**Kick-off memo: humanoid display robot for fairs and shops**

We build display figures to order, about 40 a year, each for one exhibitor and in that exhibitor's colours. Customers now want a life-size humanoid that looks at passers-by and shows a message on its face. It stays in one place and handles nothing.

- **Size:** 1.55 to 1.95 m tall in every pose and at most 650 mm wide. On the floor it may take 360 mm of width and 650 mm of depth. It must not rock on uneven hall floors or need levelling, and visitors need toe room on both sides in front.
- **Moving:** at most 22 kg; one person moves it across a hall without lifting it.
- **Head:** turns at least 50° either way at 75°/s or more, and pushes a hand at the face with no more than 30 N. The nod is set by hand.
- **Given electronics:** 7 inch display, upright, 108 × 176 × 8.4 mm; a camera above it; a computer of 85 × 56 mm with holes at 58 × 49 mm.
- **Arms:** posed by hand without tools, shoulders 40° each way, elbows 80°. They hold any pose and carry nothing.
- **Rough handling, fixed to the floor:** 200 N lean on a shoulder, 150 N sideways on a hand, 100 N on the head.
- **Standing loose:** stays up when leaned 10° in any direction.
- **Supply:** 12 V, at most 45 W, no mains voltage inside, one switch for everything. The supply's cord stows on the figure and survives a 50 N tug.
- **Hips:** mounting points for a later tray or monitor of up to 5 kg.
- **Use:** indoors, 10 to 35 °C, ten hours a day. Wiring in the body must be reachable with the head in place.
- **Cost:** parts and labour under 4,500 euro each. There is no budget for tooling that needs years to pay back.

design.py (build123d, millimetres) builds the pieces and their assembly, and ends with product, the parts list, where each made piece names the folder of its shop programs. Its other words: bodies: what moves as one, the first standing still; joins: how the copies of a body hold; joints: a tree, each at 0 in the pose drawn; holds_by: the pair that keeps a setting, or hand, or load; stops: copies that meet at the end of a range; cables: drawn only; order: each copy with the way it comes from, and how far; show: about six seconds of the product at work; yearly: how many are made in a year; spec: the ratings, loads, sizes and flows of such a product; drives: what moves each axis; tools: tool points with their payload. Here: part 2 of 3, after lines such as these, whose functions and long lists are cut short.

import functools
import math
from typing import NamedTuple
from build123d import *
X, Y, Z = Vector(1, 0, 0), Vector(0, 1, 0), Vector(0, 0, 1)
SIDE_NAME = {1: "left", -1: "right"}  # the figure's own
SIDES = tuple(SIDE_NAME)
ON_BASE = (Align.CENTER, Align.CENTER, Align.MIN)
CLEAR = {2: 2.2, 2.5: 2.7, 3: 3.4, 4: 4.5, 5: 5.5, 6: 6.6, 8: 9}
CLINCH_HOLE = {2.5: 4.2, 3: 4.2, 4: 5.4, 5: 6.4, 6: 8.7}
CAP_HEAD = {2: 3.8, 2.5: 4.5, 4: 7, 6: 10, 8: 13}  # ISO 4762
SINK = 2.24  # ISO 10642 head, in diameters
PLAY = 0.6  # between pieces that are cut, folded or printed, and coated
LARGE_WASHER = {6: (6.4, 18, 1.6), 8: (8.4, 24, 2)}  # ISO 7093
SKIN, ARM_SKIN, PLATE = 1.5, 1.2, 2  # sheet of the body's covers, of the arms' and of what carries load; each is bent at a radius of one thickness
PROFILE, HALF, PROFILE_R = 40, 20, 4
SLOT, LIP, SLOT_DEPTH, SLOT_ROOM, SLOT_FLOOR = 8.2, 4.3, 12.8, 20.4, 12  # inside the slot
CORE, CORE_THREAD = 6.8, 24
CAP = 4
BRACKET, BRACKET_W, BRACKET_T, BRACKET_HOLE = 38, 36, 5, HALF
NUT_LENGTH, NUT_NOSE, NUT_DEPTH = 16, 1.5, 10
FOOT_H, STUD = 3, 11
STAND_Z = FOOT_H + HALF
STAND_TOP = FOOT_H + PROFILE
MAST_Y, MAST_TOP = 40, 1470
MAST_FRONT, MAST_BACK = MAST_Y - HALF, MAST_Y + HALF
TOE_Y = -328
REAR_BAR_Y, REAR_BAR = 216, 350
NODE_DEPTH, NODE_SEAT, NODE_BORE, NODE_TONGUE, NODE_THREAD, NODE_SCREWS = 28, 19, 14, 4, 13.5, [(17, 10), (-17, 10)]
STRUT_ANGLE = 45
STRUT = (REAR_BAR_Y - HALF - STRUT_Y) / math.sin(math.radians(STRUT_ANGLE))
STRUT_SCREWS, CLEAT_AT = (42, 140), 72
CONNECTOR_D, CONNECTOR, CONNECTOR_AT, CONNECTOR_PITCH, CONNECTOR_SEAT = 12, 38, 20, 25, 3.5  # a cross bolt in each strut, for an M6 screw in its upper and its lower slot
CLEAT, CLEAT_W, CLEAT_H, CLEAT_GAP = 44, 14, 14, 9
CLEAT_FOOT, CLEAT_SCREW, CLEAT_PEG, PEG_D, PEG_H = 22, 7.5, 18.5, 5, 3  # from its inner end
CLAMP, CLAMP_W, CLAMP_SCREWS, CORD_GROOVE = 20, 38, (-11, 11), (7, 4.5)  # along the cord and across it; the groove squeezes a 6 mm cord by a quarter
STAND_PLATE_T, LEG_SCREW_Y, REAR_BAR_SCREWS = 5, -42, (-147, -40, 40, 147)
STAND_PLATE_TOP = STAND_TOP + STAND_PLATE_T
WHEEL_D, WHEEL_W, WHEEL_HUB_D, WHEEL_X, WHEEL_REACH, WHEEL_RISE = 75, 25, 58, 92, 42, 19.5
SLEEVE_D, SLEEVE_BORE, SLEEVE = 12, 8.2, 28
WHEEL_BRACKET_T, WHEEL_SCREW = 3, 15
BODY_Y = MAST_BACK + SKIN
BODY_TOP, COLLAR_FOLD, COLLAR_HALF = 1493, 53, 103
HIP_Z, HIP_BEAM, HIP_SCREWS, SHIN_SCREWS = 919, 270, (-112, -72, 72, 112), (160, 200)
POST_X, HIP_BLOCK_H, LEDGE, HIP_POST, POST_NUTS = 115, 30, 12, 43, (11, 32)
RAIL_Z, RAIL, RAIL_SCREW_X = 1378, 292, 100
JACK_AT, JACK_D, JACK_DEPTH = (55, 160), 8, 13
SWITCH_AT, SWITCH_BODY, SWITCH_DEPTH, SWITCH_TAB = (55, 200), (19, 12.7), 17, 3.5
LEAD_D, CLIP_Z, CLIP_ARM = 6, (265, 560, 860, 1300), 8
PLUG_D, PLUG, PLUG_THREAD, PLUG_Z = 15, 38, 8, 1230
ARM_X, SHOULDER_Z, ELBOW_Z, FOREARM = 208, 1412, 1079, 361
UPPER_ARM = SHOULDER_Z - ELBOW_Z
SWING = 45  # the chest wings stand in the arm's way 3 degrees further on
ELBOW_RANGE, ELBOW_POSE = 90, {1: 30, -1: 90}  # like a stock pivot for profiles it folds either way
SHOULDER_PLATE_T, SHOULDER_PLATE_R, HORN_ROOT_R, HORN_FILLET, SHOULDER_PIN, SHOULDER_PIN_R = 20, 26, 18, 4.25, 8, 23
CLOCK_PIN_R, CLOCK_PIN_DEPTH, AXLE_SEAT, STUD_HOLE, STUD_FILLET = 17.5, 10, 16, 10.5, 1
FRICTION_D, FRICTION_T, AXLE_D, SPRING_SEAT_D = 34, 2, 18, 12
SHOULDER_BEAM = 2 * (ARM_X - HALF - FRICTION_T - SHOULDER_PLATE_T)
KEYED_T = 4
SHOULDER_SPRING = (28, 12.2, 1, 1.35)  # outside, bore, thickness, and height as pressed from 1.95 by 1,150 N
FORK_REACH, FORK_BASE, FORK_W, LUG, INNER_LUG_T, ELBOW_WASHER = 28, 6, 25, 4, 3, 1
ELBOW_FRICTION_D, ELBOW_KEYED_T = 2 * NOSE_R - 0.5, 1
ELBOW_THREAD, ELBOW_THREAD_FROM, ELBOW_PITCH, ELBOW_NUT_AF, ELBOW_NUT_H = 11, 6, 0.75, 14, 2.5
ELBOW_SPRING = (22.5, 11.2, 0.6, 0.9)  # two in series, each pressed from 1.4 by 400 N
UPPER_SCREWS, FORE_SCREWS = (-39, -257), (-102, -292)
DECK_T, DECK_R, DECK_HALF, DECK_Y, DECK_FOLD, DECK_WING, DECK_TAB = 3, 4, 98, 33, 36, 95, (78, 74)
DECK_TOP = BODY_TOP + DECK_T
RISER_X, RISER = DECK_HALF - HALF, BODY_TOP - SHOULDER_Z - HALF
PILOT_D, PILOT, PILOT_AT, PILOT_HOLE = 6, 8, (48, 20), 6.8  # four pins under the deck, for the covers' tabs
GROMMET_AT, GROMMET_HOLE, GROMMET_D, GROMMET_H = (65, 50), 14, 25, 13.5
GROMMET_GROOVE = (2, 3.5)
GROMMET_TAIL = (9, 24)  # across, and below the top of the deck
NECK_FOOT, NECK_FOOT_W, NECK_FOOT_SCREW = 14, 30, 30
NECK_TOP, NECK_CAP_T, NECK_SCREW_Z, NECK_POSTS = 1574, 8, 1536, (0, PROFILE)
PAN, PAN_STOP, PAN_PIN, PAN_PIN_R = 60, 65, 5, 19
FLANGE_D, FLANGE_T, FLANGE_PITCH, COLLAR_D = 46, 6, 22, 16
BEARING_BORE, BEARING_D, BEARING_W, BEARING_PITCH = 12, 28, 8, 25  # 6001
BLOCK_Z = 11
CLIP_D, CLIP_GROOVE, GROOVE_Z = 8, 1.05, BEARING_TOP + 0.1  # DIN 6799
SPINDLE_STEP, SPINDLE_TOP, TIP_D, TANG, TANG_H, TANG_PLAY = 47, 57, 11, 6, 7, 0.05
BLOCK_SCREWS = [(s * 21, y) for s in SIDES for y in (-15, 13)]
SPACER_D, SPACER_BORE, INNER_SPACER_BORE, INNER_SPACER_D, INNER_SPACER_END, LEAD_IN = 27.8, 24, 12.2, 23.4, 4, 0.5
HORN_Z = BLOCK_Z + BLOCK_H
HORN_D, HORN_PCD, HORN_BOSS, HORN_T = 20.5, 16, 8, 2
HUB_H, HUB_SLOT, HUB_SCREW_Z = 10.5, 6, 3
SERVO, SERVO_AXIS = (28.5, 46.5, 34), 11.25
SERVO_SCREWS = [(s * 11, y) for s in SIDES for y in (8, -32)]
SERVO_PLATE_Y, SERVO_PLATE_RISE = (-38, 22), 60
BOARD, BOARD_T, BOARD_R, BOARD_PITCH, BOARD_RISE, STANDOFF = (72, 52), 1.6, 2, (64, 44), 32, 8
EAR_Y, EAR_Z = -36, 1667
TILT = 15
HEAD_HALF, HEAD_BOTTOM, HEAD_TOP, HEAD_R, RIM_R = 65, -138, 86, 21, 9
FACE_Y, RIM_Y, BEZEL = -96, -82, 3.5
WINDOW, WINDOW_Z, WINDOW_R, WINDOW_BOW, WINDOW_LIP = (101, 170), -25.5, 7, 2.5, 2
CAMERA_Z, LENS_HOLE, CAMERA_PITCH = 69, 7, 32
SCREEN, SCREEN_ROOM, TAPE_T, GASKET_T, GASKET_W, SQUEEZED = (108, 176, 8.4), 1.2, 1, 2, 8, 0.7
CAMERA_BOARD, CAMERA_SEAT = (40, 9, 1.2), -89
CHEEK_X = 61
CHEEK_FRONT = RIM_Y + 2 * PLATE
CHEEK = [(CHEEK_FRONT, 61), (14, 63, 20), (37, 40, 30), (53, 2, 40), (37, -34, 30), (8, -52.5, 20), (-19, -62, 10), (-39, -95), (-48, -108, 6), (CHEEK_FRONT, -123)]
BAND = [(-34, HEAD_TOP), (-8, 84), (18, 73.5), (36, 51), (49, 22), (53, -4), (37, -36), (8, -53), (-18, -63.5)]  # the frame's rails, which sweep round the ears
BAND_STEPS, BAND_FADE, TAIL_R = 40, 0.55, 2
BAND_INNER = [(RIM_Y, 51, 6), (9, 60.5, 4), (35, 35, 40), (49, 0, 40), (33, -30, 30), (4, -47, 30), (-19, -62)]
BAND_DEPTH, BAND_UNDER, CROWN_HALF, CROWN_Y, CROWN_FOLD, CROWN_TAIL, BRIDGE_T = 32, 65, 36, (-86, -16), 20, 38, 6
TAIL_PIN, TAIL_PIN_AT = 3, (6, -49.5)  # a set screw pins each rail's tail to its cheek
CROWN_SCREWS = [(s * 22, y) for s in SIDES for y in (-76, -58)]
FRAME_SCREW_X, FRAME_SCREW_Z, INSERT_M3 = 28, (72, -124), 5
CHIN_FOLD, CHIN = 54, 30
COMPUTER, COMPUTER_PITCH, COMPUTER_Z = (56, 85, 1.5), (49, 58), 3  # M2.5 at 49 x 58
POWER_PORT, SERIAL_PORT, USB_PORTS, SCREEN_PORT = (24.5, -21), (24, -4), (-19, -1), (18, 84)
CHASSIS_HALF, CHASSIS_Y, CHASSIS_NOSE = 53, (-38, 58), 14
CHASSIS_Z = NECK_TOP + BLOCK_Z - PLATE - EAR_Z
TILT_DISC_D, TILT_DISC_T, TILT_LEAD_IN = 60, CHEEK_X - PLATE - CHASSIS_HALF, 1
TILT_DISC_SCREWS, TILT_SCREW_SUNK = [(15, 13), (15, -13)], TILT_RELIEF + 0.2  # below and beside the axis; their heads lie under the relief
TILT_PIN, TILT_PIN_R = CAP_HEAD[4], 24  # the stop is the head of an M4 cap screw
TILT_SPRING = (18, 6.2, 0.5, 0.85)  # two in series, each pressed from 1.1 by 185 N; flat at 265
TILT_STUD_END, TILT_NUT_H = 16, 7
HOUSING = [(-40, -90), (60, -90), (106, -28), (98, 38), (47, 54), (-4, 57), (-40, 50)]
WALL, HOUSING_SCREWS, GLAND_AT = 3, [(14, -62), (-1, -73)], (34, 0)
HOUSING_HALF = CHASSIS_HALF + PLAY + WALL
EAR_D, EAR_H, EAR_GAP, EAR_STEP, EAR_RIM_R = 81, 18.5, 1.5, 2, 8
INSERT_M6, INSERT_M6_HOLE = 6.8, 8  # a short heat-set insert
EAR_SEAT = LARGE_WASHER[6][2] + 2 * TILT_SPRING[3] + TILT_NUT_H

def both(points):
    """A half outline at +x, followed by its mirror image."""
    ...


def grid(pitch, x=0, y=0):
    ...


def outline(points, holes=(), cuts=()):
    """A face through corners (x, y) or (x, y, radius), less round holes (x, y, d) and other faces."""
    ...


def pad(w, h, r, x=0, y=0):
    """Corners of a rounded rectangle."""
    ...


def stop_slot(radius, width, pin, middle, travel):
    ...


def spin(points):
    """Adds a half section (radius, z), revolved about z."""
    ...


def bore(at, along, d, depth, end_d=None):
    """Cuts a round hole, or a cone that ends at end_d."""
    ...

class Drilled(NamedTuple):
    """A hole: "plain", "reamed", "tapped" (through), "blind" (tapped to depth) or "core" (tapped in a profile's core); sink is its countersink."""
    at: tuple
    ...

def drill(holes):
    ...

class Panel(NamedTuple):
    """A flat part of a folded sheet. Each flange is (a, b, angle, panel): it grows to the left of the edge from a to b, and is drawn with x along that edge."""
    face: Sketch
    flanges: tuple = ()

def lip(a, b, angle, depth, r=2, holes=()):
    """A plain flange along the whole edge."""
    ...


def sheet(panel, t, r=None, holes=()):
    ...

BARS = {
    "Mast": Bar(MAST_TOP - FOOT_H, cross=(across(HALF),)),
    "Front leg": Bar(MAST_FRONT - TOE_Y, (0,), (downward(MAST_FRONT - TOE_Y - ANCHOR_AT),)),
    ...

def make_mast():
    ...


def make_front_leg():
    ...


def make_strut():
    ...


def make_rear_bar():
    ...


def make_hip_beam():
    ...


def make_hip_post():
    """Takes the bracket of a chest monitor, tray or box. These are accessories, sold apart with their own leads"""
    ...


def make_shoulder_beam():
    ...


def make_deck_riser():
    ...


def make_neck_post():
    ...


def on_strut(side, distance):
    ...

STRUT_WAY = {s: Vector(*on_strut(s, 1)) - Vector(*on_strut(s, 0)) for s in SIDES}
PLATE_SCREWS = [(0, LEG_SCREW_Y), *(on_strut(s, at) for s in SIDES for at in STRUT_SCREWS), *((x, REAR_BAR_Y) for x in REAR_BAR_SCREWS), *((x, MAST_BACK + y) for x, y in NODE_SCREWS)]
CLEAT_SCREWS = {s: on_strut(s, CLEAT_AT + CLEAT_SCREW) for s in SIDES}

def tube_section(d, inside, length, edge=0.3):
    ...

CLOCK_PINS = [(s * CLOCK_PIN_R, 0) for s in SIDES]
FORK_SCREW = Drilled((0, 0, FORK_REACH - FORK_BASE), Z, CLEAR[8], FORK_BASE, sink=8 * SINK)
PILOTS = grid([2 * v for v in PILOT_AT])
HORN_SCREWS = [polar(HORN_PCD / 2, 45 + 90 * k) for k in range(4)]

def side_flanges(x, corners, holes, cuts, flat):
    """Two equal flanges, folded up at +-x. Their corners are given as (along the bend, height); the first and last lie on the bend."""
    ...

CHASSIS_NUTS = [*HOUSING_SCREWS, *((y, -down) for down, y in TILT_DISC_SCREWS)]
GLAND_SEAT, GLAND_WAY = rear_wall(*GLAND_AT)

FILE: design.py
def make_rear_housing():
    """Slides over the chassis from behind: it is open in front, with slots for the spindle and the tilt discs."""
    outer = outline(HOUSING)
    with BuildSketch() as room:
        add(outer)
        offset(amount=-WALL, kind=Kind.INTERSECTION)
        low, high = HOUSING[0], HOUSING[-1]
        add(outline([(low[0] - 1, low[1] + WALL), (0, low[1] + WALL), (0, high[1] - WALL), (high[0] - 1, high[1] - WALL)]))
    with BuildPart() as part:
        extrude(Plane.YZ * outer, HOUSING_HALF, dir=X, both=True)
        fillet(part.edges().filter_by(Axis.X).filter_by_position(Axis.Y, 0, 200), 2)
        extrude(Plane.YZ * room.sketch, HOUSING_HALF - WALL, dir=X, both=True, mode=Mode.SUBTRACT)
        with Locations(*(Plane((s * CHASSIS_HALF, y, z), z_dir=s * X) for s in SIDES for y, z in HOUSING_SCREWS)):  # only these pads touch the chassis
            Cone(4.5, 6.5, PLAY, align=ON_BASE)
        with BuildSketch(Plane.YZ):
            SlotCenterPoint((-HALF, 0), (0, 0), TILT_DISC_D + 2)
        extrude(amount=HEAD_HALF, both=True, mode=Mode.SUBTRACT)
        with BuildSketch(Plane.XY.offset(HOUSING[0][1])):
            SlotCenterPoint((0, -HALF), (0, -EAR_Y), FLANGE_D + 3)
        extrude(amount=WALL + 1, mode=Mode.SUBTRACT)
        with BuildSketch(Plane.XZ.offset(-70)):  # vents
            with Locations((0, -50)), GridLocations(10, 0, 7, 1):
                SlotOverall(24, 3, rotation=90)
        extrude(amount=-PROFILE, mode=Mode.SUBTRACT)
        bore(GLAND_SEAT, -GLAND_WAY, 12.4, WALL + 1)  # for an M12 gland
        drill([Drilled((s * HOUSING_HALF, y, z), -s * X, CLEAR[3], WALL + PLAY, sink=3 * SINK) for s in SIDES for y, z in HOUSING_SCREWS])
    return part.part


def band_sections():
    """Cross-sections of the left rail: its outer edge is rounded like the frame's corner, and ever less toward the tail."""
    path = Edge.make_spline([Vector(0, *p) for p in BAND], tangents=[Y, Vector(0, *BAND[-1]) - Vector(0, *BAND[-2])])
    for k in range(BAND_STEPS + 1):
        share = k / BAND_STEPS
        r = TAIL_R + (HEAD_R - TAIL_R) * math.cos(min(share / BAND_FADE, 1) * math.pi / 2) ** 2
        with BuildLine() as section:
            Line((CROWN_HALF, 0), (HEAD_HALF - r, 0))
            RadiusArc((HEAD_HALF - r, 0), (HEAD_HALF, -r), r)
            Polyline((HEAD_HALF, -r), (HEAD_HALF, -BAND_DEPTH), (CROWN_HALF, -BAND_DEPTH), (CROWN_HALF, 0))
        yield Plane(path @ share, x_dir=X, z_dir=-(path % share)) * Face(section.wire())


def window():
    """Straight at the sides, and bowed at top and bottom."""
    w, h = WINDOW[0] / 2, WINDOW[1] / 2
    with BuildSketch() as sketch:
        with BuildLine():
            for s in SIDES:
                bow = ThreePointArc((s * w, s * (h - WINDOW_BOW)), (0, s * h), (-s * w, s * (h - WINDOW_BOW)))
                Line(bow @ 1, (-s * w, -s * (h - WINDOW_BOW)))
        make_face()
        fillet(sketch.vertices(), WINDOW_R)
    return sketch.sketch


def make_face_frame():
    """The bezel round screen and camera, with two rails that run back over the cheeks and curl round the ears."""
    height, middle = HEAD_TOP - HEAD_BOTTOM, (HEAD_TOP + HEAD_BOTTOM) / 2
    face = Plane.XZ.offset(-FACE_Y)
    with BuildPart() as rail:
        loft(list(band_sections()))
    with BuildPart() as part:
        extrude(face * outline(pad(2 * HEAD_HALF, height, HEAD_R, y=middle)), BAND[0][0] - FACE_Y, dir=Y)
        fillet(part.faces().sort_by(Axis.Y)[0].edges(), RIM_R)
        add(rail.part)
        add(rail.part.mirror(Plane.YZ))
        # The cheeks show inside the rails, and slide up behind them from below
        extrude(Plane.YZ * outline([*BAND_INNER, (BAND_INNER[-1][0], HEAD_BOTTOM - 1), (RIM_Y, HEAD_BOTTOM - 1)]), HEAD_HALF + 1, dir=X, both=True, mode=Mode.SUBTRACT)
        behind = Plane.XZ.offset(-RIM_Y)
        extrude(behind * outline(both([(CHEEK_X + PLAY, HEAD_BOTTOM), (CHEEK_X + PLAY, BAND_UNDER)])), 200, dir=Y, mode=Mode.SUBTRACT)
        roof = HEAD_TOP - PLATE - BRIDGE_T
        extrude(behind * outline(both([(CHEEK_X - 4, 0), (CHEEK_X - 4, roof, 10)])), CROWN_Y[1] - RIM_Y, dir=Y, mode=Mode.SUBTRACT)
        bore((-HEAD_HALF, *TAIL_PIN_AT), X, TAIL_PIN + 0.4, 2 * HEAD_HALF)
        # Seat for the crown, on a bridge between the rails
        with Locations((0, CROWN_Y[0], HEAD_TOP - PLATE), (0, CROWN_SCREWS[1][1] + 7, roof - 1)):
            Box(2 * CROWN_HALF, 100, 20, align=(Align.CENTER, Align.MIN, Align.MIN), mode=Mode.SUBTRACT)
        for x, y in CROWN_SCREWS:
            bore((x, y, HEAD_TOP), -Z, 4, PLATE + BRIDGE_T)
        # Window, and the pocket of the 7 inch screen
        extrude(face * Pos(0, WINDOW_Z) * window(), BEZEL, dir=Y, mode=Mode.SUBTRACT)
        chamfer(part.faces().sort_by(Axis.Y)[0].inner_wires()[0].edges(), WINDOW_LIP)
        extrude(behind * outline(pad(SCREEN[0] + 2 * SCREEN_ROOM, SCREEN[1] + 2 * SCREEN_ROOM, 1, y=WINDOW_Z)), RIM_Y - FACE_Y - BEZEL, dir=-Y, mode=Mode.SUBTRACT)
        # The camera's pocket opens into the screen's
        extrude(behind * outline(pad(CAMERA_BOARD[0] + 1, CAMERA_BOARD[1] + 4, 1, y=CAMERA_Z)), RIM_Y - CAMERA_SEAT, dir=-Y, mode=Mode.SUBTRACT)
        drill([Drilled((0, FACE_Y, CAMERA_Z), Y, LENS_HOLE, RIM_Y - FACE_Y, sink=LENS_HOLE + 4)])
        for s in SIDES:
            bore((s * CAMERA_PITCH / 2, CAMERA_SEAT, CAMERA_Z), -Y, 1.7, 6)
            for z in FRAME_SCREW_Z:
                bore((s * FRAME_SCREW_X, RIM_Y, z), -Y, 4, INSERT_M3 + 2)
    return part.part


def face_carrier_blank():
    """Its web holds the screen in the frame and carries the computer; its flanges are the cheeks. x across, y down, z backward."""
    x, top, bottom = CHEEK_X - 2 * PLATE, CHEEK[0][1], CHEEK[-1][1]
    ear = FRAME_SCREW_X + 7
    corners = both([(ear, -FRAME_SCREW_Z[0] - 5, 3), (x - 5, -top), (x, -top), (x, -bottom), (x - 5, -bottom), (ear, 6 - FRAME_SCREW_Z[1], 3)])
    holes = [*((s * FRAME_SCREW_X, -z, CLEAR[3]) for s in SIDES for z in FRAME_SCREW_Z), *((u, v, CLINCH_HOLE[2.5]) for u, v in grid(COMPUTER_PITCH, y=-COMPUTER_Z))]
    web = outline(corners, holes, [outline(pad(16, 9, 2, y=-CAMERA_Z)), outline(pad(50, 26, 4, y=84)), outline(pad(34, 84, 6, y=-COMPUTER_Z))])
    slot = lambda side: stop_slot(TILT_PIN_R, TILT_PIN + 0.4, TILT_PIN, 90 + 90 * side, TILT)
    return Panel(web, tuple(side_flanges(x, [(-p[1], p[0], *p[2:]) for p in CHEEK], [(0, 0, 6.3)], [slot], CHEEK_FRONT)))


CARRIER_HOLES = [Drilled((s * CHEEK_X, -TAIL_PIN_AT[1], TAIL_PIN_AT[0] - RIM_Y), -s * X, TAIL_PIN, PLATE, "tapped") for s in SIDES]


def make_face_carrier():
    return sheet(face_carrier_blank(), PLATE, holes=CARRIER_HOLES)


CROWN_HOLES = [Drilled((x, y, PLATE), -Z, CLEAR[3], PLATE, sink=3 * SINK) for x, y in CROWN_SCREWS]


def crown_blank():
    half, (front, back) = CROWN_HALF - PLAY, CROWN_Y
    face = outline(both([(half, front + PLAY, 1), (half, back)]))
    return Panel(face, (lip((-half, back), (half, back), -CROWN_FOLD, CROWN_TAIL),))


def make_crown():
    return sheet(crown_blank(), PLATE, holes=CROWN_HOLES)


def chin_blank():
    """Closes the head between the cheeks, under the two lower frame screws"""
    half, edge = CHEEK_X - 2 * PLATE - 0.5, -8
    face = outline(both([(FRAME_SCREW_X + 7, 5, 3), (half, -2), (half, edge)]), [(s * FRAME_SCREW_X, 0, CLEAR[3]) for s in SIDES])
    return Panel(face, (lip((half, edge), (-half, edge), CHIN_FOLD, CHIN),))


def make_chin():
    return sheet(chin_blank(), SKIN)


def screen_gasket_blank():
    w, h = SCREEN[0] - 2, SCREEN[1] - 2
    return Panel(outline(pad(w, h, 2), cuts=[outline(pad(w - 2 * GASKET_W, h - 2 * GASKET_W, 2))]))


def make_screen_gasket():
    return sheet(screen_gasket_blank(), GASKET_T)


def screen_tape_blank():
    """Double-sided foam tape between the glass and the bezel"""
    return Panel(outline(pad(SCREEN[0] + 1, SCREEN[1] + 1, 2), cuts=[outline(pad(WINDOW[0] + 1, WINDOW[1] + 1, WINDOW_R))]))


def make_screen_tape():
    return sheet(screen_tape_blank(), TAPE_T)


def make_ear():
    """A hollow dome on a stepped foot; the insert in its boss screws onto the tilt stud and jams the nut."""
    r, seat, hole = EAR_D / 2, EAR_SEAT - EAR_GAP, INSERT_M6_HOLE / 2
    foot, floor, boss = r - EAR_STEP, seat + INSERT_M6 + 1, 2 * hole + 0.5
    with BuildPart() as part:
        with BuildSketch(Plane.XZ):
            with BuildLine():
                Polyline((0, EAR_H), (0, floor), (hole, floor), (hole, seat), (boss, seat), (boss, EAR_H - 4), (r - 10, EAR_H - 7.5), (foot - WALL, EAR_H - 10.5), (foot - WALL, 0), (foot, 0), (foot, WALL))
                under = JernArc((foot, WALL), (1, 0), EAR_STEP, 90)
                rim = JernArc(under @ 1, (0, 1), EAR_RIM_R, 71)
                TangentArc((0, EAR_H), rim @ 1, tangent=(1, 0))
            make_face()
        revolve(axis=Axis.Z)
    return part.part


# ---------------------------------------------------------------- bought parts

BUTTON_HEAD = {2.5: (4.7, 1.5), 3: (5.7, 1.65), 4: (7.6, 2.2), 5: (9.5, 2.75), 8: (14, 4.4)}
NUT = {"ISO4035 M8x1": (8, 13, 4), "ISO7040 M6": (6, 10, TILT_NUT_H), "ISO7040 M8": (8, 13, 9.2), "gland M12": (12, 17, 4), "panel M11": (ELBOW_THREAD, ELBOW_NUT_AF, ELBOW_NUT_H)}
CLINCH = {3: (6.3, 1.5), 4: (7.9, 2), 5: (8.7, 2), 6: (11, 4)}


def screw(head, d, length):
    """head: its half section from the shank outward and up; it has a hexagon socket."""
    with BuildPart() as part:
        spin([(0, -length), (0.4 * d, -length), (d / 2, 0.1 * d - length), *head, (0, head[-1][1])])
        with BuildSketch(Plane.XY.offset(head[-1][1])):
            RegularPolygon(0.3 * d, 6, major_radius=False)
        extrude(amount=-0.4 * d, mode=Mode.SUBTRACT)
    return part.part


def button_screw(d, length):
    across_head, h = BUTTON_HEAD[d]
    return screw([(d / 2, 0), (across_head / 2, 0), (across_head / 2, 0.15 * h), (0.4 * across_head, 0.6 * h), (0.4 * d, h)], d, length)


def cap_screw(d, length):
    return screw([(d / 2, 0), (CAP_HEAD[d] / 2, 0), (CAP_HEAD[d] / 2, d)], d, length)


def sunk_screw(d, length):
    return screw([(d / 2, (1 - SINK) * d / 2), (SINK * d / 2, 0)], d, length)


def set_screw(d, length):
    return screw([(d / 2, 0)], d, length)


def tapping_screw():
    return screw([(1.1, 0), (2.1, 0), (2.1, 1), (1.4, 1.8)], 2.2, 6.5)


def nut(name):
    d, flats, h = NUT[name]
    with BuildPart() as part:
        with BuildSketch():
            RegularPolygon(flats / 2, 6, major_radius=False)
            Circle(d / 2, mode=Mode.SUBTRACT)
        extrude(amount=h)
    return part.part


def turned(points):
    with BuildPart() as part:
        spin(points)
    return part.part


def washer(inside, d, t, z=0):
    return turned([(inside / 2, z), (d / 2, z), (d / 2, z + t), (inside / 2, z + t)])


def pin(d, length):
    return turned(tube_section(d, 0, length, 0.1 * d))


def pilot_pin():
    r, head = PILOT_D / 2, PILOT_D / 2 + 0.04
    return turned([(0, 0), (head, 0), (head, DECK_T - 0.2), (r, DECK_T), (r, PILOT - 2.5), (r - 1.5, PILOT), (0, PILOT)])


def clinch_nut(d):
    (outside, h), shank = CLINCH[d], CLINCH_HOLE[d] / 2
    return turned([(d / 2, -0.9), (shank, -0.9), (shank, 0), (outside / 2, 0), (outside / 2, h), (d / 2, h)])


def disc_spring(d, inside, t, h):
    inner, outer = inside / 2, d / 2
    return turned([(inner, 0), (inner + 1, 0), (outer, h - t), (outer, h), (outer - 1, h), (inner, t)])


def slot_nut(d):
    """For slot 8; the origin is on the profile's face, and x runs along the slot."""
    with BuildPart() as part:
        extrude(Plane.YZ * outline(both([(3.95, -NUT_NOSE), (3.95, -LIP), (6.8, -LIP), (6.8, -7.5), (4.8, -NUT_DEPTH)])), NUT_LENGTH / 2, dir=X, both=True)
        bore((0, 0, 0), -Z, d, NUT_DEPTH)
    return part.part


def bolt_connector():
    """Lies across a profile, along y; the heads of its two screws bear on spot faces."""
    with BuildPart() as part:
        with Locations(Plane.XZ):
            Cylinder(CONNECTOR_D / 2 - 0.05, CONNECTOR)
        chamfer(part.edges().filter_by(GeomType.CIRCLE), LEAD_IN)
        for s in SIDES:
            bore((0, s * CONNECTOR_PITCH / 2, CONNECTOR_SEAT), Z, CAP_HEAD[6] + 0.5, CONNECTOR_D)
            bore((0, s * CONNECTOR_PITCH / 2, CONNECTOR_SEAT), -Z, CLEAR[6], CONNECTOR_D)
    return part.part


def angle_bracket():
    with BuildPart() as part:
        extrude(Plane.XZ * outline([(0, 0), (BRACKET, 0), (BRACKET, BRACKET_T), (BRACKET_T, BRACKET), (0, BRACKET)]), BRACKET_W / 2, both=True)
        with Locations((BRACKET_T, 0, BRACKET_T)):
            Box(BRACKET, BRACKET_W - 6, BRACKET, align=(Align.MIN, Align.CENTER, Align.MIN), mode=Mode.SUBTRACT)
        bore((BRACKET_HOLE, 0, 0), Z, CLEAR[8], BRACKET_T)
        bore((0, 0, BRACKET_HOLE), X, CLEAR[8], BRACKET_T)
    return part.part


def end_cap():
    with BuildPart() as part:
        extrude(outline(pad(PROFILE, PROFILE, PROFILE_R)), CAP)
        fillet(part.edges().group_by(Axis.Z)[-1], 1.5)
        spin([(0, 0), (CORE / 2 + 0.02, 0), (CORE / 2 + 0.02, -9), (CORE / 2 - 0.6, -10), (0, -10)])
    return part.part


def foot():
    """A square pad that reaches the corners of the stand."""
    with BuildPart() as part:
        extrude(outline(pad(PROFILE, PROFILE, 2)), FOOT_H)
        spin([(0, -STUD), (3.4, -STUD), (4, 0.6 - STUD), (4, 0), (0, 0)])
    return part.part


def wheel_centre():
    w, r, hub = WHEEL_W / 2, WHEEL_HUB_D / 2, SLEEVE / 2 - 0.4
    half = [(SLEEVE_D / 2 + 0.1, hub), (10, hub), (11, 4), (r - 5, 4), (r - 4, w), (r, w)]
    return turned([*half, *((x, -z) for x, z in reversed(half))])


def tyre():
    w = WHEEL_W / 2
    return turned([(WHEEL_HUB_D / 2, -w), (WHEEL_D / 2, -w, 7), (WHEEL_D / 2, w, 7), (WHEEL_HUB_D / 2, w)])


def grommet():
    """A dome on a rim, with a groove between them. It grips the lead, and its tail sheathes it on through the back cover."""
    r, neck, tail, low, rim = LEAD_D / 2, GROMMET_HOLE / 2, GROMMET_TAIL[0] / 2, -GROMMET_TAIL[1], GROMMET_D / 2
    groove = [(rim, GROMMET_GROOVE[0]), *((rim - 1.5, z) for z in GROMMET_GROOVE), (rim, GROMMET_GROOVE[1])]
    return turned([(r, low), (tail, low), (tail, -DECK_T - 1.5), (neck + 1, -DECK_T - 1.5), (neck + 1.5, -DECK_T), (neck, -DECK_T), (neck, 0), (rim, 0), *groove, (rim - 1, GROMMET_H, 8.5), (r, GROMMET_H)])


def gland():
    r = LEAD_D / 2
    return turned([(r, -8), (6, -8), (6, 0), (8.4, 0), (8.4, 3.5), (6, 3.5), (6, 5.5), (8.4, 5.5), (8.4, 16), (6, 22), (r, 22)])


def cable_clip(d):
    """A P-clip as closed round what it grips."""
    r = d / 2
    with BuildPart() as part:
        extrude(outline(pad(10, CLIP_ARM + r + 6, 1, y=(CLIP_ARM + r) / 2 - 3), [(0, 0, CLEAR[5])]), SKIN)
        with Locations(Plane((0, CLIP_ARM + r, r + SKIN), z_dir=X)):
            Cylinder(r + SKIN - 0.1, 10)
            Cylinder(r, 10, mode=Mode.SUBTRACT)
    return part.part


def lead_socket():
    return turned([(0, -PLUG), (4.5, -PLUG), (PLUG_D / 2, 8 - PLUG), (PLUG_D / 2, 0), (6, 0), (6, -PLUG_THREAD - 2), (0, -PLUG_THREAD - 2)])


def lead_plug():
    return turned([(0, -PLUG_THREAD), (6, -PLUG_THREAD), (6, 0), (PLUG_D / 2, 0), (PLUG_D / 2, PLUG - 8), (4.5, PLUG), (0, PLUG)])


def jack():
    """For a barrel plug of 5.5 x 2.1."""
    r = JACK_D / 2
    return turned([(0, -JACK_DEPTH), (3.25, -JACK_DEPTH), (3.25, -8), (r, -8), (r, 0), (5, 0), (5, 2), (2.8, 2), (2.8, -9), (1.05, -9), (1.05, 1), (0, 1)])


def rocker_switch():
    with BuildPart() as part:
        Box(SWITCH_BODY[0] + 2, 15, 2, align=ON_BASE)
        extrude(Plane.XZ * outline([(-8.3, 2), (8.3, 2), (8.3, 5), (-8.3, 3)]), 5, both=True)
        with Locations((0, 0, -11)):
            Box(*SWITCH_BODY, 11, align=ON_BASE)
        with Locations(*((s * SWITCH_TAB, 0, -SWITCH_DEPTH) for s in SIDES)):
            Box(0.8, 4.8, SWITCH_DEPTH - 11, align=ON_BASE)
    return part.part


def servo_case():
    """The horn's side is down; the bus socket is on top."""
    with BuildPart() as part:
        extrude(outline(pad(*SERVO[:2], 2.5, y=SERVO_AXIS - SERVO[1] / 2)), SERVO[2])
        bore((0, 0, 0), Z, HORN_BOSS + 0.1, 6)
        for x, y in SERVO_SCREWS:
            bore((x, y, 0), Z, 2.5, 6)
        with Locations((0, -20, SERVO[2])):
            Box(10, 4, 8, mode=Mode.SUBTRACT)
    return part.part


def servo_horn():
    with BuildPart() as part:
        spin([(0, -HORN_T), (HORN_BOSS / 2, -HORN_T), (HORN_BOSS / 2, 0), (HORN_D / 2, 0), (HORN_D / 2, HORN_T - 0.05), (HORN_BOSS / 2, HORN_T - 0.05), (HORN_BOSS / 2, HORN_T + 5.9), (0, HORN_T + 5.9)])
        for x, y in HORN_SCREWS:
            bore((x, y, 0), Z, 2, HORN_T)
    return part.part


def screen():
    """The glass is at z = 0, with y down; the ribbon's socket and a keyed one for 5 V are on its back."""
    with BuildPart() as part:
        extrude(outline(pad(*SCREEN[:2], 1.5)), SCREEN[2])
        for x, width in ((0, 22), (SCREEN_PORT[0], 6)):
            with Locations((x, SCREEN_PORT[1] + WINDOW_Z, SCREEN[2])):
                Box(width, 6, 4, align=ON_BASE)
    return part.part


def camera():
    with BuildPart() as part:
        extrude(outline(pad(*CAMERA_BOARD[:2], 1), [(s * CAMERA_PITCH / 2, 0, 2.4) for s in SIDES]), CAMERA_BOARD[2])
        spin([(0, 0), (3.3, 0), (3.3, -4.5), (2, -4.5), (2, -4), (0, -4.3)])
        with Locations((0, 0, CAMERA_BOARD[2])):
            Box(8, 4, 3, align=ON_BASE)
    return part.part


def computer():
    """About its four holes, with y down: heat sink, pin header, ribbon socket, USB-C for its supply, a keyed serial socket, and the USB and network sockets at the lower end."""
    with BuildPart() as part:
        extrude(outline(pad(*COMPUTER[:2], 3, y=10), [(x, y, CLEAR[2.5]) for x, y in grid(COMPUTER_PITCH)]), COMPUTER[2])
        for x, y, size in ((17, 44, (16, 21, 13.5)), *((x, 46, (14, 17, 15.5)) for x in USB_PORTS), (-24.5, 0, (5, 50, 8.5)), (0, -28, (22, 3, 5)), (*POWER_PORT, (8, 9, 3.2)), (*SERIAL_PORT, (4, 7, 5))):
            with Locations((x, y, COMPUTER[2])):
                Box(*size, align=ON_BASE)
        with Locations((2, -2, COMPUTER[2])):
            Box(22, 22, 3, align=ON_BASE)
            with GridLocations(4, 0, 6, 1):
                Box(1.5, 22, 10, align=ON_BASE)
    return part.part


# ---------------------------------------------------------------- where each copy goes, in the order of assembly

places, bodies, joins = {}, {"stand": []}, []


def spot(at, up=Z, along=None):
    return Plane(Vector(at), x_dir=along, z_dir=up).location


def axis_of(place, local=Z):
    return (place * Pos(local)).position - place.position


def numbers(vector):
    return [round(v, 4) for v in Vector(vector)]


class Bench:
    """Steps that build one sub-assembly; put() gives the names of the copies that it adds."""

    def __init__(self, name, body="stand"):
        self.name, self.body, self.steps = name, body, []

    def put(self, piece, *spots, way=None, travel=45, body=None, path=None):
        """Each copy comes along its own z, unless a way or a path is given."""
        names, ways = [], {}
        for place in spots:
            places.setdefault(piece, []).append(place)
            names.append(f"{piece}-{len(places[piece])}")
            ways.setdefault(tuple(numbers(way or axis_of(place))), []).append(names[-1])
        bodies.setdefault(body or self.body, []).extend(names)
        self.steps += [{"put": names, "path": [numbers(move) for move in path]}] if path else [{"put": group, "from": list(w), "travel": travel} for w, group in ways.items()]
        return names

    def unit(self, *parts, way, travel=60):
        """The parts (piece, spot, body) of one bought unit, in one step."""
        names = [Bench("", self.body).put(piece, place, body=body)[0] for piece, place, body in parts]
        self.steps.append({"put": names, "from": numbers(way), "travel": travel})
        return names

    def press(self, piece, into, *spots, **how):
        names = self.put(piece, *spots, **how)
        joins.extend([name, into, "press"] for name in names)
        return names

    def fit(self, other, way=None, travel=None, path=None):
        how = {"path": [numbers(move) for move in path]} if path else {"from": numbers(way), "travel": travel}
        self.steps += [{"group": other.name, "steps": other.steps}, {"put": ["@" + other.name], **how}]

    def bar(self, piece, place, m5=(), m8=(), caps=(), way=Z, travel=60):
        """A profile, with the nuts (point, face normal) that slide into its slots and the caps that close its ends."""
        own, along = Bench(f"{piece} {len(places.get(piece, ())) + 1}".lower(), self.body), axis_of(place)
        name, length = own.put(piece, place)[0], BARS[piece].length
        for size, nuts in (("M5", m5), ("M8", m8)):
            for at, up in sorted(nuts, key=lambda n: (Vector(n[0]) - place.position).dot(along)):
                own.put("Slot nut " + size, spot(at, up, along), way=along, travel=round(length + PROFILE - (Vector(at) - place.position).dot(along)))
        own.steps[1:] = sorted(own.steps[1:], key=lambda step: -step["travel"])
        for end in caps:
            own.press("End cap", name, place * (Pos(0, 0, length) if end else Rot(180, 0, 0)), travel=15)
        if len(own.steps) > 1:
            self.fit(own, way, travel)
        else:
            self.steps.append({"put": [name], "from": numbers(way), "travel": travel})
        return name


def bracket_seats(corner, up, along):
    """The two points, with their normals, at which an angle bracket is screwed to the faces that it joins."""
    return (Vector(corner) + along * BRACKET_HOLE, up), (Vector(corner) + up * BRACKET_HOLE, along)


def raised(seats, grip):
    return [spot(Vector(at) + up * grip, up) for at, up in seats]


def in_series(piece, spring):
    """Two disc springs, rim to rim."""
    return (piece, spring[3]), (piece, -spring[3])


def stacked(seat, *layers):
    """Each (piece, height) with its place on the one before; a negative height turns it over."""
    for piece, height in layers:
        yield piece, seat if height >= 0 else seat * Pos(0, 0, -height) * Rot(180, 0, 0)
        seat = seat * Pos(0, 0, abs(height))


def through_profile(screw, seat, travel):
    """A screw across a profile bears on a large washer, which reaches the solid walls beside the slot."""
    robot.put("Large washer M8", seat)
    robot.put(screw, seat * Pos(0, 0, LARGE_WASHER[8][2]), travel=travel)


robot = Bench("robot")

# Stand and mast
FRONT_BRACKET = ((0, MAST_FRONT, STAND_PLATE_TOP), Z, -Y)
SIDE_BRACKETS = [((s * HALF, MAST_Y, STAND_PLATE_TOP), Z, s * X) for s in SIDES]
BEAM_BRACKETS = {z: [((0, MAST_FRONT, z + s * HALF), s * Z, -Y) for s in SIDES] for z in (HIP_Z, SHOULDER_Z)}
mast_seats = [bracket_seats(*b)[1] for b in (FRONT_BRACKET, *SIDE_BRACKETS, *BEAM_BRACKETS[HIP_Z], *BEAM_BRACKETS[SHOULDER_Z])]
shin_seats = {-1: [((0, MAST_FRONT, z), -Y) for z in SHIN_SCREWS], 1: [((0, MAST_BACK, z), Y) for z in SHIN_SCREWS]}
clip_seats = [((HALF, MAST_Y, z), X) for z in CLIP_Z]
socket_seat = ((HALF, MAST_Y, PLUG_Z - PLUG / 2), X)
rail_seat = ((0, MAST_BACK, RAIL_Z), Y)
foot_seats = [((0, TOE_Y - CAP + HALF, FOOT_H), -Z), *(((s * (REAR_BAR / 2 + CAP - HALF), REAR_BAR_Y, FOOT_H), -Z) for s in SIDES)]
wheel_seats = [((s * WHEEL_X + k * (SLEEVE / 2 + WHEEL_SCREW), REAR_BAR_Y + HALF, STAND_Z), Y) for s in SIDES for k in SIDES]
leg_seat = ((0, MAST_FRONT - BRACKET_HOLE, STAND_TOP), Z)

robot.bar("Mast", spot((0, MAST_Y, FOOT_H), Z, Y), [*shin_seats[-1], *shin_seats[1], *clip_seats, socket_seat], [*mast_seats, rail_seat])
robot.bar("Front leg", spot((0, MAST_FRONT, STAND_Z), -Y, X), [((0, LEG_SCREW_Y, STAND_TOP), Z)], [leg_seat, foot_seats[0]], (1,), -Y)
robot.put("Stand node", Pos(0, MAST_BACK, FOOT_H), way=Y)
robot.put("Cap screw M8x80", spot((0, MAST_BACK + NODE_SEAT, STAND_Z), Y), travel=100)
# A lean of 200 N on the shoulder of the anchored figure bends a strut's root with 210 N m at most, which is 6.4 kN in one of its screws
for s, heading in STRUT_WAY.items():
    strut, root = Bench(f"{SIDE_NAME[s]} strut"), spot((*on_strut(s, 0), STAND_Z), heading, heading.cross(Z) * s)
    strut.put("Strut", root)
    strut.put("Bolt connector", root * Pos(0, 0, CONNECTOR_AT), way=Z)
    robot.fit(strut, heading, 60)
    robot.put("Cap screw M6x35", *(root * Pos(0, k * CONNECTOR_PITCH / 2, CONNECTOR_AT + CONNECTOR_SEAT) for k in SIDES), travel=round(STRUT + PROFILE))
    for at in sorted((*STRUT_SCREWS, CLEAT_AT + CLEAT_SCREW)):  # the slot nuts follow, once the key has left the slot
        robot.put("Slot nut M5", spot((*on_strut(s, at), STAND_TOP), Z, heading), way=heading, travel=round(STRUT + PROFILE - at))
robot.bar("Rear bar", spot((-REAR_BAR / 2, REAR_BAR_Y, STAND_Z), X, Y), [*(((x, REAR_BAR_Y, STAND_TOP), Z) for x in (*REAR_BAR_SCREWS, *CLAMP_SCREWS)), *wheel_seats], foot_seats[1:], (0, 1), Y)
robot.put("Foot", *raised(foot_seats, 0), travel=15)
robot.put("Stand plate", Pos(0, 0, STAND_TOP), travel=MAST_TOP)

robot.put("Sunk screw M5x16", *(Pos(x, y, STAND_PLATE_TOP) for x, y in PLATE_SCREWS))
for corner, up, along in (FRONT_BRACKET, *SIDE_BRACKETS):
    robot.put("Angle bracket", spot(corner, up, along), way=(up + along).normalized())
robot.put("Button screw M8x20", *raised([leg_seat], STAND_PLATE_T + BRACKET_T))
robot.put("Button screw M8x16", *raised(mast_seats[:3], BRACKET_T))
robot.put("Button screw M8x25", *(spot((s * (HALF + BRACKET_HOLE), MAST_Y, STAND_TOP), -Z) for s in SIDES), travel=30)
robot.put("Lock nut M8", *raised([bracket_seats(*b)[0] for b in SIDE_BRACKETS], BRACKET_T))

# Hips and shoulder beam
hip_seats = {k: [((x, k * HALF, HIP_Z), k * Y) for x in HIP_SCREWS] for k in SIDES}
for piece, z, length, nuts in (("Hip beam", HIP_Z, HIP_BEAM, hip_seats[1] + hip_seats[-1]), ("Shoulder beam", SHOULDER_Z, SHOULDER_BEAM, [])):
    robot.bar(piece, spot((-length / 2, 0, z), X, Z), nuts, [bracket_seats(*b)[0] for b in BEAM_BRACKETS[z]], way=-Y)
    for corner, up, along in BEAM_BRACKETS[z]:
        robot.put("Angle bracket", spot(corner, up, along), way=along, travel=60)
        robot.put("Button screw M8x16", *raised(bracket_seats(corner, up, along), BRACKET_T))
POST_Z = HIP_Z + HALF + HIP_BLOCK_H
for s in SIDES:
    post_seats = [((s * POST_X, -HALF, POST_Z + z), -Y) for z in POST_NUTS]
    robot.put("Hip block", spot((s * POST_X, 0, HIP_Z + HALF), Z, s * X))
    robot.bar("Hip post", Pos(s * POST_X, 0, POST_Z), post_seats, caps=(1,))
    robot.put("Set screw M5x10", *raised(post_seats, 10 - SLOT_DEPTH))  # they park the tray's nuts
    through_profile("Cap screw M8x90", spot((s * POST_X, 0, HIP_Z - HALF), -Z), 100)
    robot.bar("Deck riser", Pos(s * RISER_X, 0, SHOULDER_Z + HALF))
    through_profile("Cap screw M8x60", spot((s * RISER_X, 0, SHOULDER_Z - HALF), -Z), 70)
robot.put("Short spacer", *raised(hip_seats[1] + hip_seats[-1], 0))
robot.put("Long spacer", *raised(shin_seats[-1], 0))

# Lead
robot.put("Cable clip", *(spot(at, up, Z) for at, up in clip_seats[:-1]))
inline, plug_at = Bench("socket"), Pos(HALF + SKIN + PLUG_D / 2, MAST_Y - CLIP_ARM - PLUG_D / 2, PLUG_Z)
joins.append([inline.put("Socket clip", spot(*socket_seat, Z))[0], inline.put("Lead socket", plug_at)[0], "clamp"])
robot.fit(inline, X, 30)
robot.put("Button screw M5x12", *raised([*clip_seats[:-1], socket_seat], SKIN))

OUTWARD, INWARD = Plane.YZ.location, Plane.YZ.location * Rot(0, 180, 0)  # z along an arm's pivots
shoulder_joints, elbow_joints, arm_stops, arm_tips = [], [], [], []
for s in SIDES:
    side, facing = SIDE_NAME[s], Rot(0, 0, 90 - 90 * s)
    upper, fore = Bench(f"{side} arm", f"{side} upper arm"), Bench(f"{side} lower arm", f"{side} forearm")
    shoulder = Pos(s * ARM_X, 0, SHOULDER_Z) * facing
    elbow = Pos(s * ARM_X, 0, ELBOW_Z) * Rot(-ELBOW_POSE[s], 0, 0) * facing
    forks, cover_seats = {}, {}
    for link, frame, core, start, screws, cap, fork_at in ((upper, shoulder, "Upper arm core", HALF, UPPER_SCREWS, 0, shoulder * Pos(0, 0, -UPPER_ARM)),
                                                           (fore, elbow, "Forearm core", -FORK_REACH, FORE_SCREWS, 1, elbow * Rot(0, 180, 0))):
        cover_seats[link] = [((frame * Pos(0, k * HALF, z)).position, axis_of(frame, k * Y)) for k in SIDES for z in screws]
        core_name = link.bar(core, frame * Pos(0, 0, start) * Rot(180, 0, 0), cover_seats[link], caps=(cap,))
        forks[link] = fork_at, link.put("Elbow fork", fork_at, way=-axis_of(fork_at))[0]
        link.put("Sunk screw M8x25", fork_at * Pos(FORK_SCREW.at) * Rot(180, 0, 0), travel=65)
        if link is upper:
            stop_pin = link.press("Grooved pin 8x36", core_name, shoulder * Pos(9, 0, -SHOULDER_PIN_R) * INWARD, travel=40)[0]
    upper.fit(fore, -axis_of(elbow), 60)
    for link in (upper, fore):
        lug, sideways = forks[link][0] * spot((LUG - HALF, 0, 0), X), axis_of(elbow, s * Y) + Y
        friction = upper.put("Elbow washer", lug, way=sideways, travel=40, body=link.body)[0]
        between = {"path": [axis_of(lug) * 8, sideways * 30], "body": link.body}
        upper.put("Elbow sleeve", lug, **between)
        upper.put("Sunk screw M5x12", forks[link][0] * spot((-HALF, 0, 0), -X), travel=20, body=link.body)
        # A thin spanner reaches the nut between the lugs, with the covers on. Removable thread locker holds it; only the thread is listed
        for piece, seat in stacked(lug * Pos(0, 0, ELBOW_WASHER + INNER_LUG_T), ("Elbow washer", ELBOW_WASHER), ("Elbow keyed washer", ELBOW_KEYED_T), *in_series("Elbow spring", ELBOW_SPRING), ("Elbow nut", 0)):
            upper.put(piece, seat, **between)
    elbow_range = [-ELBOW_RANGE - ELBOW_POSE[s], ELBOW_RANGE - ELBOW_POSE[s]]
    elbow_joints.append({"name": f"{side} elbow", "type": "hinge", "on": upper.body, "moves": fore.body, "at": numbers(elbow.position), "axis": [-1, 0, 0], "range": elbow_range, "holds_by": [friction, forks[upper][1]]})
    arm_stops += [{"joint": f"{side} elbow", "at": end, "between": [forks[fore][1], forks[upper][1]]} for end in elbow_range]
    arm_tips.append({"on": f"Forearm core-{len(places['Forearm core'])}", "at": numbers((elbow * Pos(0, 0, -FOREARM)).position), "payload_kg": 0})

    pivot, plate = shoulder * Pos(-HALF - FRICTION_T, 0, 0) * OUTWARD, Bench(f"{side} shoulder plate")
    plate_name = plate.put("Shoulder plate", pivot)[0]
    plate.press("Grooved pin 8x20", plate_name, *(pivot * Pos(x, y, CLOCK_PIN_DEPTH - SHOULDER_PLATE_T) * Rot(180, 0, 0) for x, y in CLOCK_PINS), travel=20)
    robot.fit(plate, s * X, 30)
    robot.put("Shoulder axle", pivot, travel=60)  # high-strength thread locker holds it; only the thread is listed
    friction = robot.put("Shoulder washer", pivot, travel=80)[0]
    robot.fit(upper, s * X, 100)
    for piece, seat in stacked(pivot * Pos(0, 0, FRICTION_T + PROFILE), ("Shoulder washer", FRICTION_T), ("Keyed washer", KEYED_T), *in_series("Shoulder spring", SHOULDER_SPRING),
                               ("Washer M12", 2.5), ("Large washer M8", LARGE_WASHER[8][2]), ("Lock nut M8", 0)):
        robot.put(piece, seat, way=s * X)
    shoulder_joints.append({"name": f"{side} shoulder", "type": "hinge", "on": "stand", "moves": upper.body, "at": numbers(shoulder.position), "axis": [-1, 0, 0], "range": [-SWING, SWING],
                            "holds_by": [friction, f"Upper arm core-{len(places['Upper arm core'])}"]})
    arm_stops += [{"joint": f"{side} shoulder", "at": end, "between": [stop_pin, plate_name]} for end in (-SWING, SWING)]
    for link, frame, cover in ((fore, elbow, "Forearm cover"), (upper, shoulder, "Upper arm cover")):
        for k, hand in ((1, " A"), (-1, " B")):
            robot.put(cover + hand, frame * Pos(0, k * (HALF + ARM_SKIN), 0) * Plane.XZ.location, way=axis_of(frame, k * Y), travel=40, body=link.body)
        robot.put("Button screw M5x12", *raised(cover_seats[link], ARM_SKIN), travel=20, body=link.body)

# Back cover
back, back_at = Bench("back"), Pos(0, BODY_Y, 0) * Plane.XZ.location
back_cover = back.put("Back cover", back_at)[0]
jack_at, switch_at = (back_at * Pos(*at) * Rot(0, 180, 0) for at in (JACK_AT, SWITCH_AT))
back.put("Power socket", jack_at)
back.put("Thin nut M8x1", back_at * Pos(*JACK_AT, SKIN))
joins.append([back.put("Switch", switch_at)[0], back_cover, "snap"])
rail_seats = [((s * RAIL_SCREW_X, BODY_Y, RAIL_Z), -Y) for s in SIDES]
back.bar("Back rail", spot((-RAIL / 2, BODY_Y + HALF, RAIL_Z), X, Y), rail_seats, caps=(0, 1), way=Y)
back.put("Button screw M5x12", *raised(rail_seats, SKIN), travel=80)
robot.fit(back, Y, 300)
through_profile("Button screw M8x55", *raised([rail_seat], SKIN + PROFILE), 60)
cover_screws = {k: [spot((x, k * BODY_Y, z), k * Y) for x, z in (*((x, HIP_Z) for x in HIP_SCREWS), *((0, z) for z in SHIN_SCREWS))] for k in SIDES}
robot.put("Button screw M5x12", *cover_screws[1])

# Cleats, cord clamp and wheels
for s in SIDES:
    robot.put("Cord cleat", Pos(*on_strut(s, CLEAT_AT), STAND_PLATE_TOP) * Rot(0, 0, 90 - s * STRUT_ANGLE))
    robot.put("Sunk screw M5x30", Pos(*CLEAT_SCREWS[s], STAND_PLATE_TOP + CLEAT_H))
robot.put("Cord clamp", Pos(0, REAR_BAR_Y, STAND_PLATE_TOP))
robot.put("Sunk screw M5x30", *(Pos(x, REAR_BAR_Y, STAND_PLATE_TOP + CLEAT_H) for x in CLAMP_SCREWS))
WHEEL_AT = {s: Vector(s * WHEEL_X, REAR_BAR_Y + HALF + WHEEL_REACH, STAND_Z + WHEEL_RISE) for s in SIDES}
for s in SIDES:
    for k, hand in ((-1, "Wheel bracket A"), (1, "Wheel bracket B")):
        robot.put(hand, spot((s * WHEEL_X + k * SLEEVE / 2, REAR_BAR_Y + HALF, STAND_Z), -X, Z), way=Y)
robot.put("Button screw M5x12", *raised(wheel_seats, WHEEL_BRACKET_T))
for s in SIDES:
    wheel, hub = Bench(f"{SIDE_NAME[s]} wheel set"), spot(WHEEL_AT[s], s * X)
    wheel.unit(("Wheel centre", hub, f"{SIDE_NAME[s]} wheel"), ("Tyre", hub, f"{SIDE_NAME[s]} wheel"), way=X)
    wheel.put("Wheel sleeve", hub * Pos(0, 0, -SLEEVE / 2))
    robot.fit(wheel, Y, 80)
    robot.put("Button screw M8x45", hub * Pos(0, 0, SLEEVE / 2 + WHEEL_BRACKET_T), travel=70)
    robot.put("Lock nut M8", hub * Rot(180, 0, 0) * Pos(0, 0, SLEEVE / 2 + WHEEL_BRACKET_T), travel=20)

# The head is a module of its own, from the deck up
head, neck, ears = Bench("head"), Pos(0, 0, NECK_TOP), Pos(0, EAR_Y, EAR_Z)
deck = head.put("Deck", Pos(0, 0, BODY_TOP))[0]
head.press("Pilot pin", deck, *(spot((x, y, DECK_TOP), -Z) for x, y in PILOTS), way=Z)
head.press("Clinch nut M5", deck, *(spot((s * NECK_FOOT_SCREW, HALF, BODY_TOP), -Z) for s in SIDES))
joins += [[name, deck, "snap"] for name in head.put("Grommet", *(Pos(s * GROMMET_AT[0], GROMMET_AT[1], DECK_TOP) for s in SIDES))]
neck_seats = {y: [((s * HALF, y, NECK_SCREW_Z), s * X) for s in SIDES] for y in NECK_POSTS}
for y in NECK_POSTS:
    head.bar("Neck post", Pos(0, y, DECK_TOP), neck_seats[y], travel=80)
head.put("Button screw M8x20", *(spot((0, y, BODY_TOP), -Z) for y in NECK_POSTS), travel=80)
head.put("Neck cap", neck * Pos(0, 0, -NECK_CAP_T))
head.put("Sunk screw M8x25", *(neck * Pos(0, y) for y in NECK_POSTS))
for s in SIDES:
    head.put("Neck sleeve", spot((s * (HALF + SKIN), HALF, NECK_SCREW_Z), -s * X, -s * Y), path=[s * X * 22, Z * 90])
head.put("Button screw M5x12", *raised([seat for y in NECK_POSTS for seat in neck_seats[y]], SKIN))
head.put("Button screw M5x8", *(Pos(s * NECK_FOOT_SCREW, HALF, DECK_TOP + SKIN) for s in SIDES), travel=90)
spindle = head.put("Neck spindle", neck)[0]
head.put("Sunk screw M4x12", *(neck * Pos(x, y, FLANGE_T) for x, y in grid((FLANGE_PITCH, FLANGE_PITCH))), travel=70)
head.press("Grooved pin 5x10", spindle, neck * Pos(0, -PAN_PIN_R, 0.6), travel=70)  # the hard stop, 5 degrees past the controller's limits

turret, block_at = Bench("turret", "skull"), neck * Pos(0, 0, BLOCK_Z)
turret.put("Bearing block", block_at)
turret.unit(("Bearing outer ring", block_at * Pos(0, 0, BEARING_PITCH), "skull"), ("Bearing inner ring", block_at * Pos(0, 0, BEARING_PITCH), "stand"), way=-Z)
turret.put("Bearing spacer", block_at * Pos(0, 0, BEARING_W), way=-Z)
turret.put("Inner spacer", block_at * Pos(0, 0, BEARING_W), way=-Z, body="stand")
turret.unit(("Bearing outer ring", block_at, "skull"), ("Bearing inner ring", block_at, "stand"), way=-Z)
frame = Bench("chassis", "skull")
chassis = frame.put("Head chassis", ears * Pos(0, 0, CHASSIS_Z))[0]
for s in SIDES:
    frame.press("Clinch nut M6", chassis, ears * spot((s * (CHASSIS_HALF - PLATE), 0, 0), -s * X), travel=20)
    frame.press("Clinch nut M4", chassis, ears * spot((s * (CHASSIS_HALF - PLATE), 0, -TILT_PIN_R), -s * X), travel=20)
    frame.press("Clinch nut M3", chassis, *(ears * spot((s * (CHASSIS_HALF - PLATE), y, z), -s * X) for y, z in CHASSIS_NUTS), travel=20)
disc_seats = [ears * spot((s * CHASSIS_HALF, 0, 0), s * X, -Z) for s in SIDES]
discs = frame.put("Tilt disc", *disc_seats)
frame.put("Sunk screw M3x10", *(seat * Pos(x, y, TILT_DISC_T - TILT_SCREW_SUNK) for seat in disc_seats for x, y in TILT_DISC_SCREWS))
turret.fit(frame, -Z, 120)
turret.put("Button screw M4x10", *(block_at * spot((x, y, -PLATE), -Z) for x, y in BLOCK_SCREWS))
head.fit(turret, Z, 70)
head.put("Spindle clip", neck * Pos(0, 0, GROOVE_Z) * Rot(0, 0, 90), way=-Y, travel=90, body="stand")
joins.append(["Spindle clip-1", spindle, "snap"])

drive, horn_at = Bench("drive", "skull"), neck * Pos(0, 0, HORN_Z)
servo_plate = drive.put("Servo plate", horn_at)[0]
board_at = horn_at * spot((0, SERVO_PLATE_Y[1] + PLATE, 2 * PLATE + BOARD_RISE), Y, -X)
drive.press("Standoff M3", servo_plate, *(board_at * Pos(x, y) for x, y in grid(BOARD_PITCH)), way=-Y, travel=80)
drive.unit(("Servo case", horn_at * Pos(0, 0, HORN_T), "skull"), ("Servo horn", horn_at, "stand"), way=Z, travel=80)
drive.put("Cap screw M2.5x6", *(horn_at * spot((x, y, 0), -Z) for x, y in SERVO_SCREWS))
drive.put("Servo hub", horn_at * Pos(0, 0, -HUB_H), way=-Z, body="stand")
drive.put("Cap screw M2x12", *(horn_at * spot((x, y, -HUB_H), -Z) for x, y in HORN_SCREWS), body="stand")  # their tips stay 0.5 off the case
drive.put("Power board", board_at * Pos(0, 0, STANDOFF))
drive.put("Button screw M3x5", *(board_at * Pos(x, y, STANDOFF + BOARD_T) for x, y in grid(BOARD_PITCH)))
head.fit(drive, Z, 80)
head.put("Set screw M3x8", horn_at * spot((0, (TANG_PLAY - TANG) / 2 - 8, HUB_SCREW_Z - HUB_H), -Y), travel=80)
# The servo plate finds its place on the spindle before its own screws are tightened
head.put("Button screw M4x10", *(horn_at * Pos(x, y, PLATE) for x, y in BLOCK_SCREWS), travel=80, body="skull")

face, web_at = Bench("face", "face"), ears * spot((0, RIM_Y, 0), Y, X)
face_frame = face.put("Face frame", ears)[0]
face.press("Insert M3", face_frame, *(web_at * Pos(s * FRAME_SCREW_X, -z) for s in SIDES for z in FRAME_SCREW_Z), travel=20)
face.press("Insert M3", face_frame, *(ears * Pos(x, y, HEAD_TOP - PLATE) for x, y in CROWN_SCREWS))
face.put("Camera", web_at * Pos(0, -CAMERA_Z, CAMERA_SEAT - RIM_Y), travel=160)
face.put("Tapping screw", *(web_at * Pos(s * CAMERA_PITCH / 2, -CAMERA_Z, CAMERA_SEAT - RIM_Y + CAMERA_BOARD[2]) for s in SIDES), travel=160)
pocket_at = web_at * Pos(0, -WINDOW_Z, FACE_Y + BEZEL - RIM_Y)
tape = face.put("Screen tape", pocket_at, travel=160)[0]
joins += [[tape, face_frame, "glue"], [face.put("Screen", pocket_at * Pos(0, 0, TAPE_T * SQUEEZED), travel=160)[0], tape, "glue"]]
web = Bench("carrier", "face")
carrier = web.put("Face carrier", web_at)[0]
web.press("Standoff M2.5", carrier, *(web_at * Pos(x, y) for x, y in grid(COMPUTER_PITCH, y=-COMPUTER_Z)), way=-Y)
joins.append([web.put("Screen gasket", web_at * Pos(0, -WINDOW_Z, -GASKET_T), way=-Y)[0], carrier, "glue"])  # self-adhesive
computer_at = web_at * Pos(0, -COMPUTER_Z, STANDOFF)
web.put("Computer", computer_at, travel=140)
web.put("Cap screw M2.5x6", *(computer_at * Pos(x, y, COMPUTER[2]) for x, y in grid(COMPUTER_PITCH)), travel=140)
face.fit(web, path=[Y * 8, -Z * 230])
face.put("Set screw M3x6", *(ears * spot((s * HEAD_HALF, *TAIL_PIN_AT), s * X) for s in SIDES), travel=15)  # run in flush, as pins, with removable thread locker
face.put("Chin", web_at * Pos(0, -FRAME_SCREW_Z[1], PLATE), travel=140)
face.put("Button screw M3x8", *(web_at * Pos(s * FRAME_SCREW_X, -z, PLATE + grip) for s in SIDES for z, grip in zip(FRAME_SCREW_Z, (0, SKIN))), travel=140)
face.put("Crown", ears * Pos(0, 0, HEAD_TOP - PLATE))
face.put("Sunk screw M3x6", *(ears * Pos(x, y, HEAD_TOP) for x, y in CROWN_SCREWS))
head.fit(face, -Y, 160)
# The face weighs on its pivot with 0.52 N m. The two laminate rings hold 1.6 at a friction of 0.2 and 2.4 at 0.3; the nuts take up wear. Only screws hold it, so it comes off for service.
cheeks, tilt_pins = {s: ears * spot((s * CHEEK_X, 0, 0), s * X, -Z) for s in SIDES}, []
for s, cheek in cheeks.items():
    head.put("Set screw M6x30", cheek * Pos(0, 0, TILT_STUD_END), body="skull")  # removable thread locker holds it, as it does the other set screws; only the threads are listed
    tilt_pins += head.put("Cap screw M4x10", cheek * Pos(TILT_PIN_R, 0, -PLATE), body="skull")
    for piece, seat in stacked(cheek, ("Large washer M6", LARGE_WASHER[6][2]), *in_series("Tilt spring", TILT_SPRING), ("Lock nut M6", 0)):
        head.put(piece, seat, way=s * X, body="skull")
# The face's leads are now plugged into the board, whose sockets lie open at the back. The 12 V lead is fast in the housing's gland; its cores are plugged in last, and coil up as the housing slides home.
housing, gland_at = Bench("housing", "skull"), ears * spot(GLAND_SEAT, GLAND_WAY)
housing.put("Rear housing", ears)
housing.put("Gland", gland_at)
housing.put("Gland nut", gland_at * Rot(180, 0, 0) * Pos(0, 0, WALL), travel=160)
head.fit(housing, Y, 170)
head.put("Sunk screw M3x8", *(ears * spot((s * HOUSING_HALF, y, z), s * X) for s in SIDES for y, z in HOUSING_SCREWS), body="skull")
for s, cheek in cheeks.items():
    ear = Bench(f"{SIDE_NAME[s]} ear", "skull")
    ear.press("Insert M6", ear.put("Ear", cheek * Pos(0, 0, EAR_GAP))[0], cheek * Pos(0, 0, EAR_SEAT) * Rot(180, 0, 0))
    head.fit(ear, s * X, 30)

# The deck's rear pins find the back cover, and it is bolted straight onto the risers; the key has 130 mm of room under the ears
robot.fit(head, Z, 120)
for s in SIDES:
    robot.put("Button screw M8x20", Pos(s * RISER_X, 0, DECK_TOP), path=[Z * 30, s * X * 220])
robot.put("Lead plug", plug_at, travel=15)
robot.put("Cable clip", spot(*clip_seats[-1], Z))  # it fixes the length of the head's loop
robot.put("Button screw M5x12", *raised(clip_seats[-1:], SKIN))

# The front cover goes on last and comes off first, with the head left in place: it is slid in low, lifted onto the deck's front pins, and screwed at hips and shins
robot.put("Front cover", Rot(0, 0, 180) * back_at, path=[-Z * (PILOT - DECK_T + 0.5), -Y * 420])
robot.put("Button screw M5x12", *cover_screws[-1])


def copies(piece, shape):
    return [place * shape for place in places[piece]]


if __name__ == "__main__":
    assembly = Compound(children=[
        *copies("Mast", make_mast()),  # Mast
        *copies("Front leg", make_front_leg()),  # Front leg
        *copies("Strut", make_strut()),  # Strut
        *copies("Rear bar", make_rear_bar()),  # Rear bar
        *copies("Hip beam", make_hip_beam()),  # Hip beam
        *copies("Hip post", make_hip_post()),  # Hip post
        *copies("Shoulder beam", make_shoulder_beam()),  # Shoulder beam
        *copies("Deck riser", make_deck_riser()),  # Deck riser
        *copies("Neck post", make_neck_post()),  # Neck post
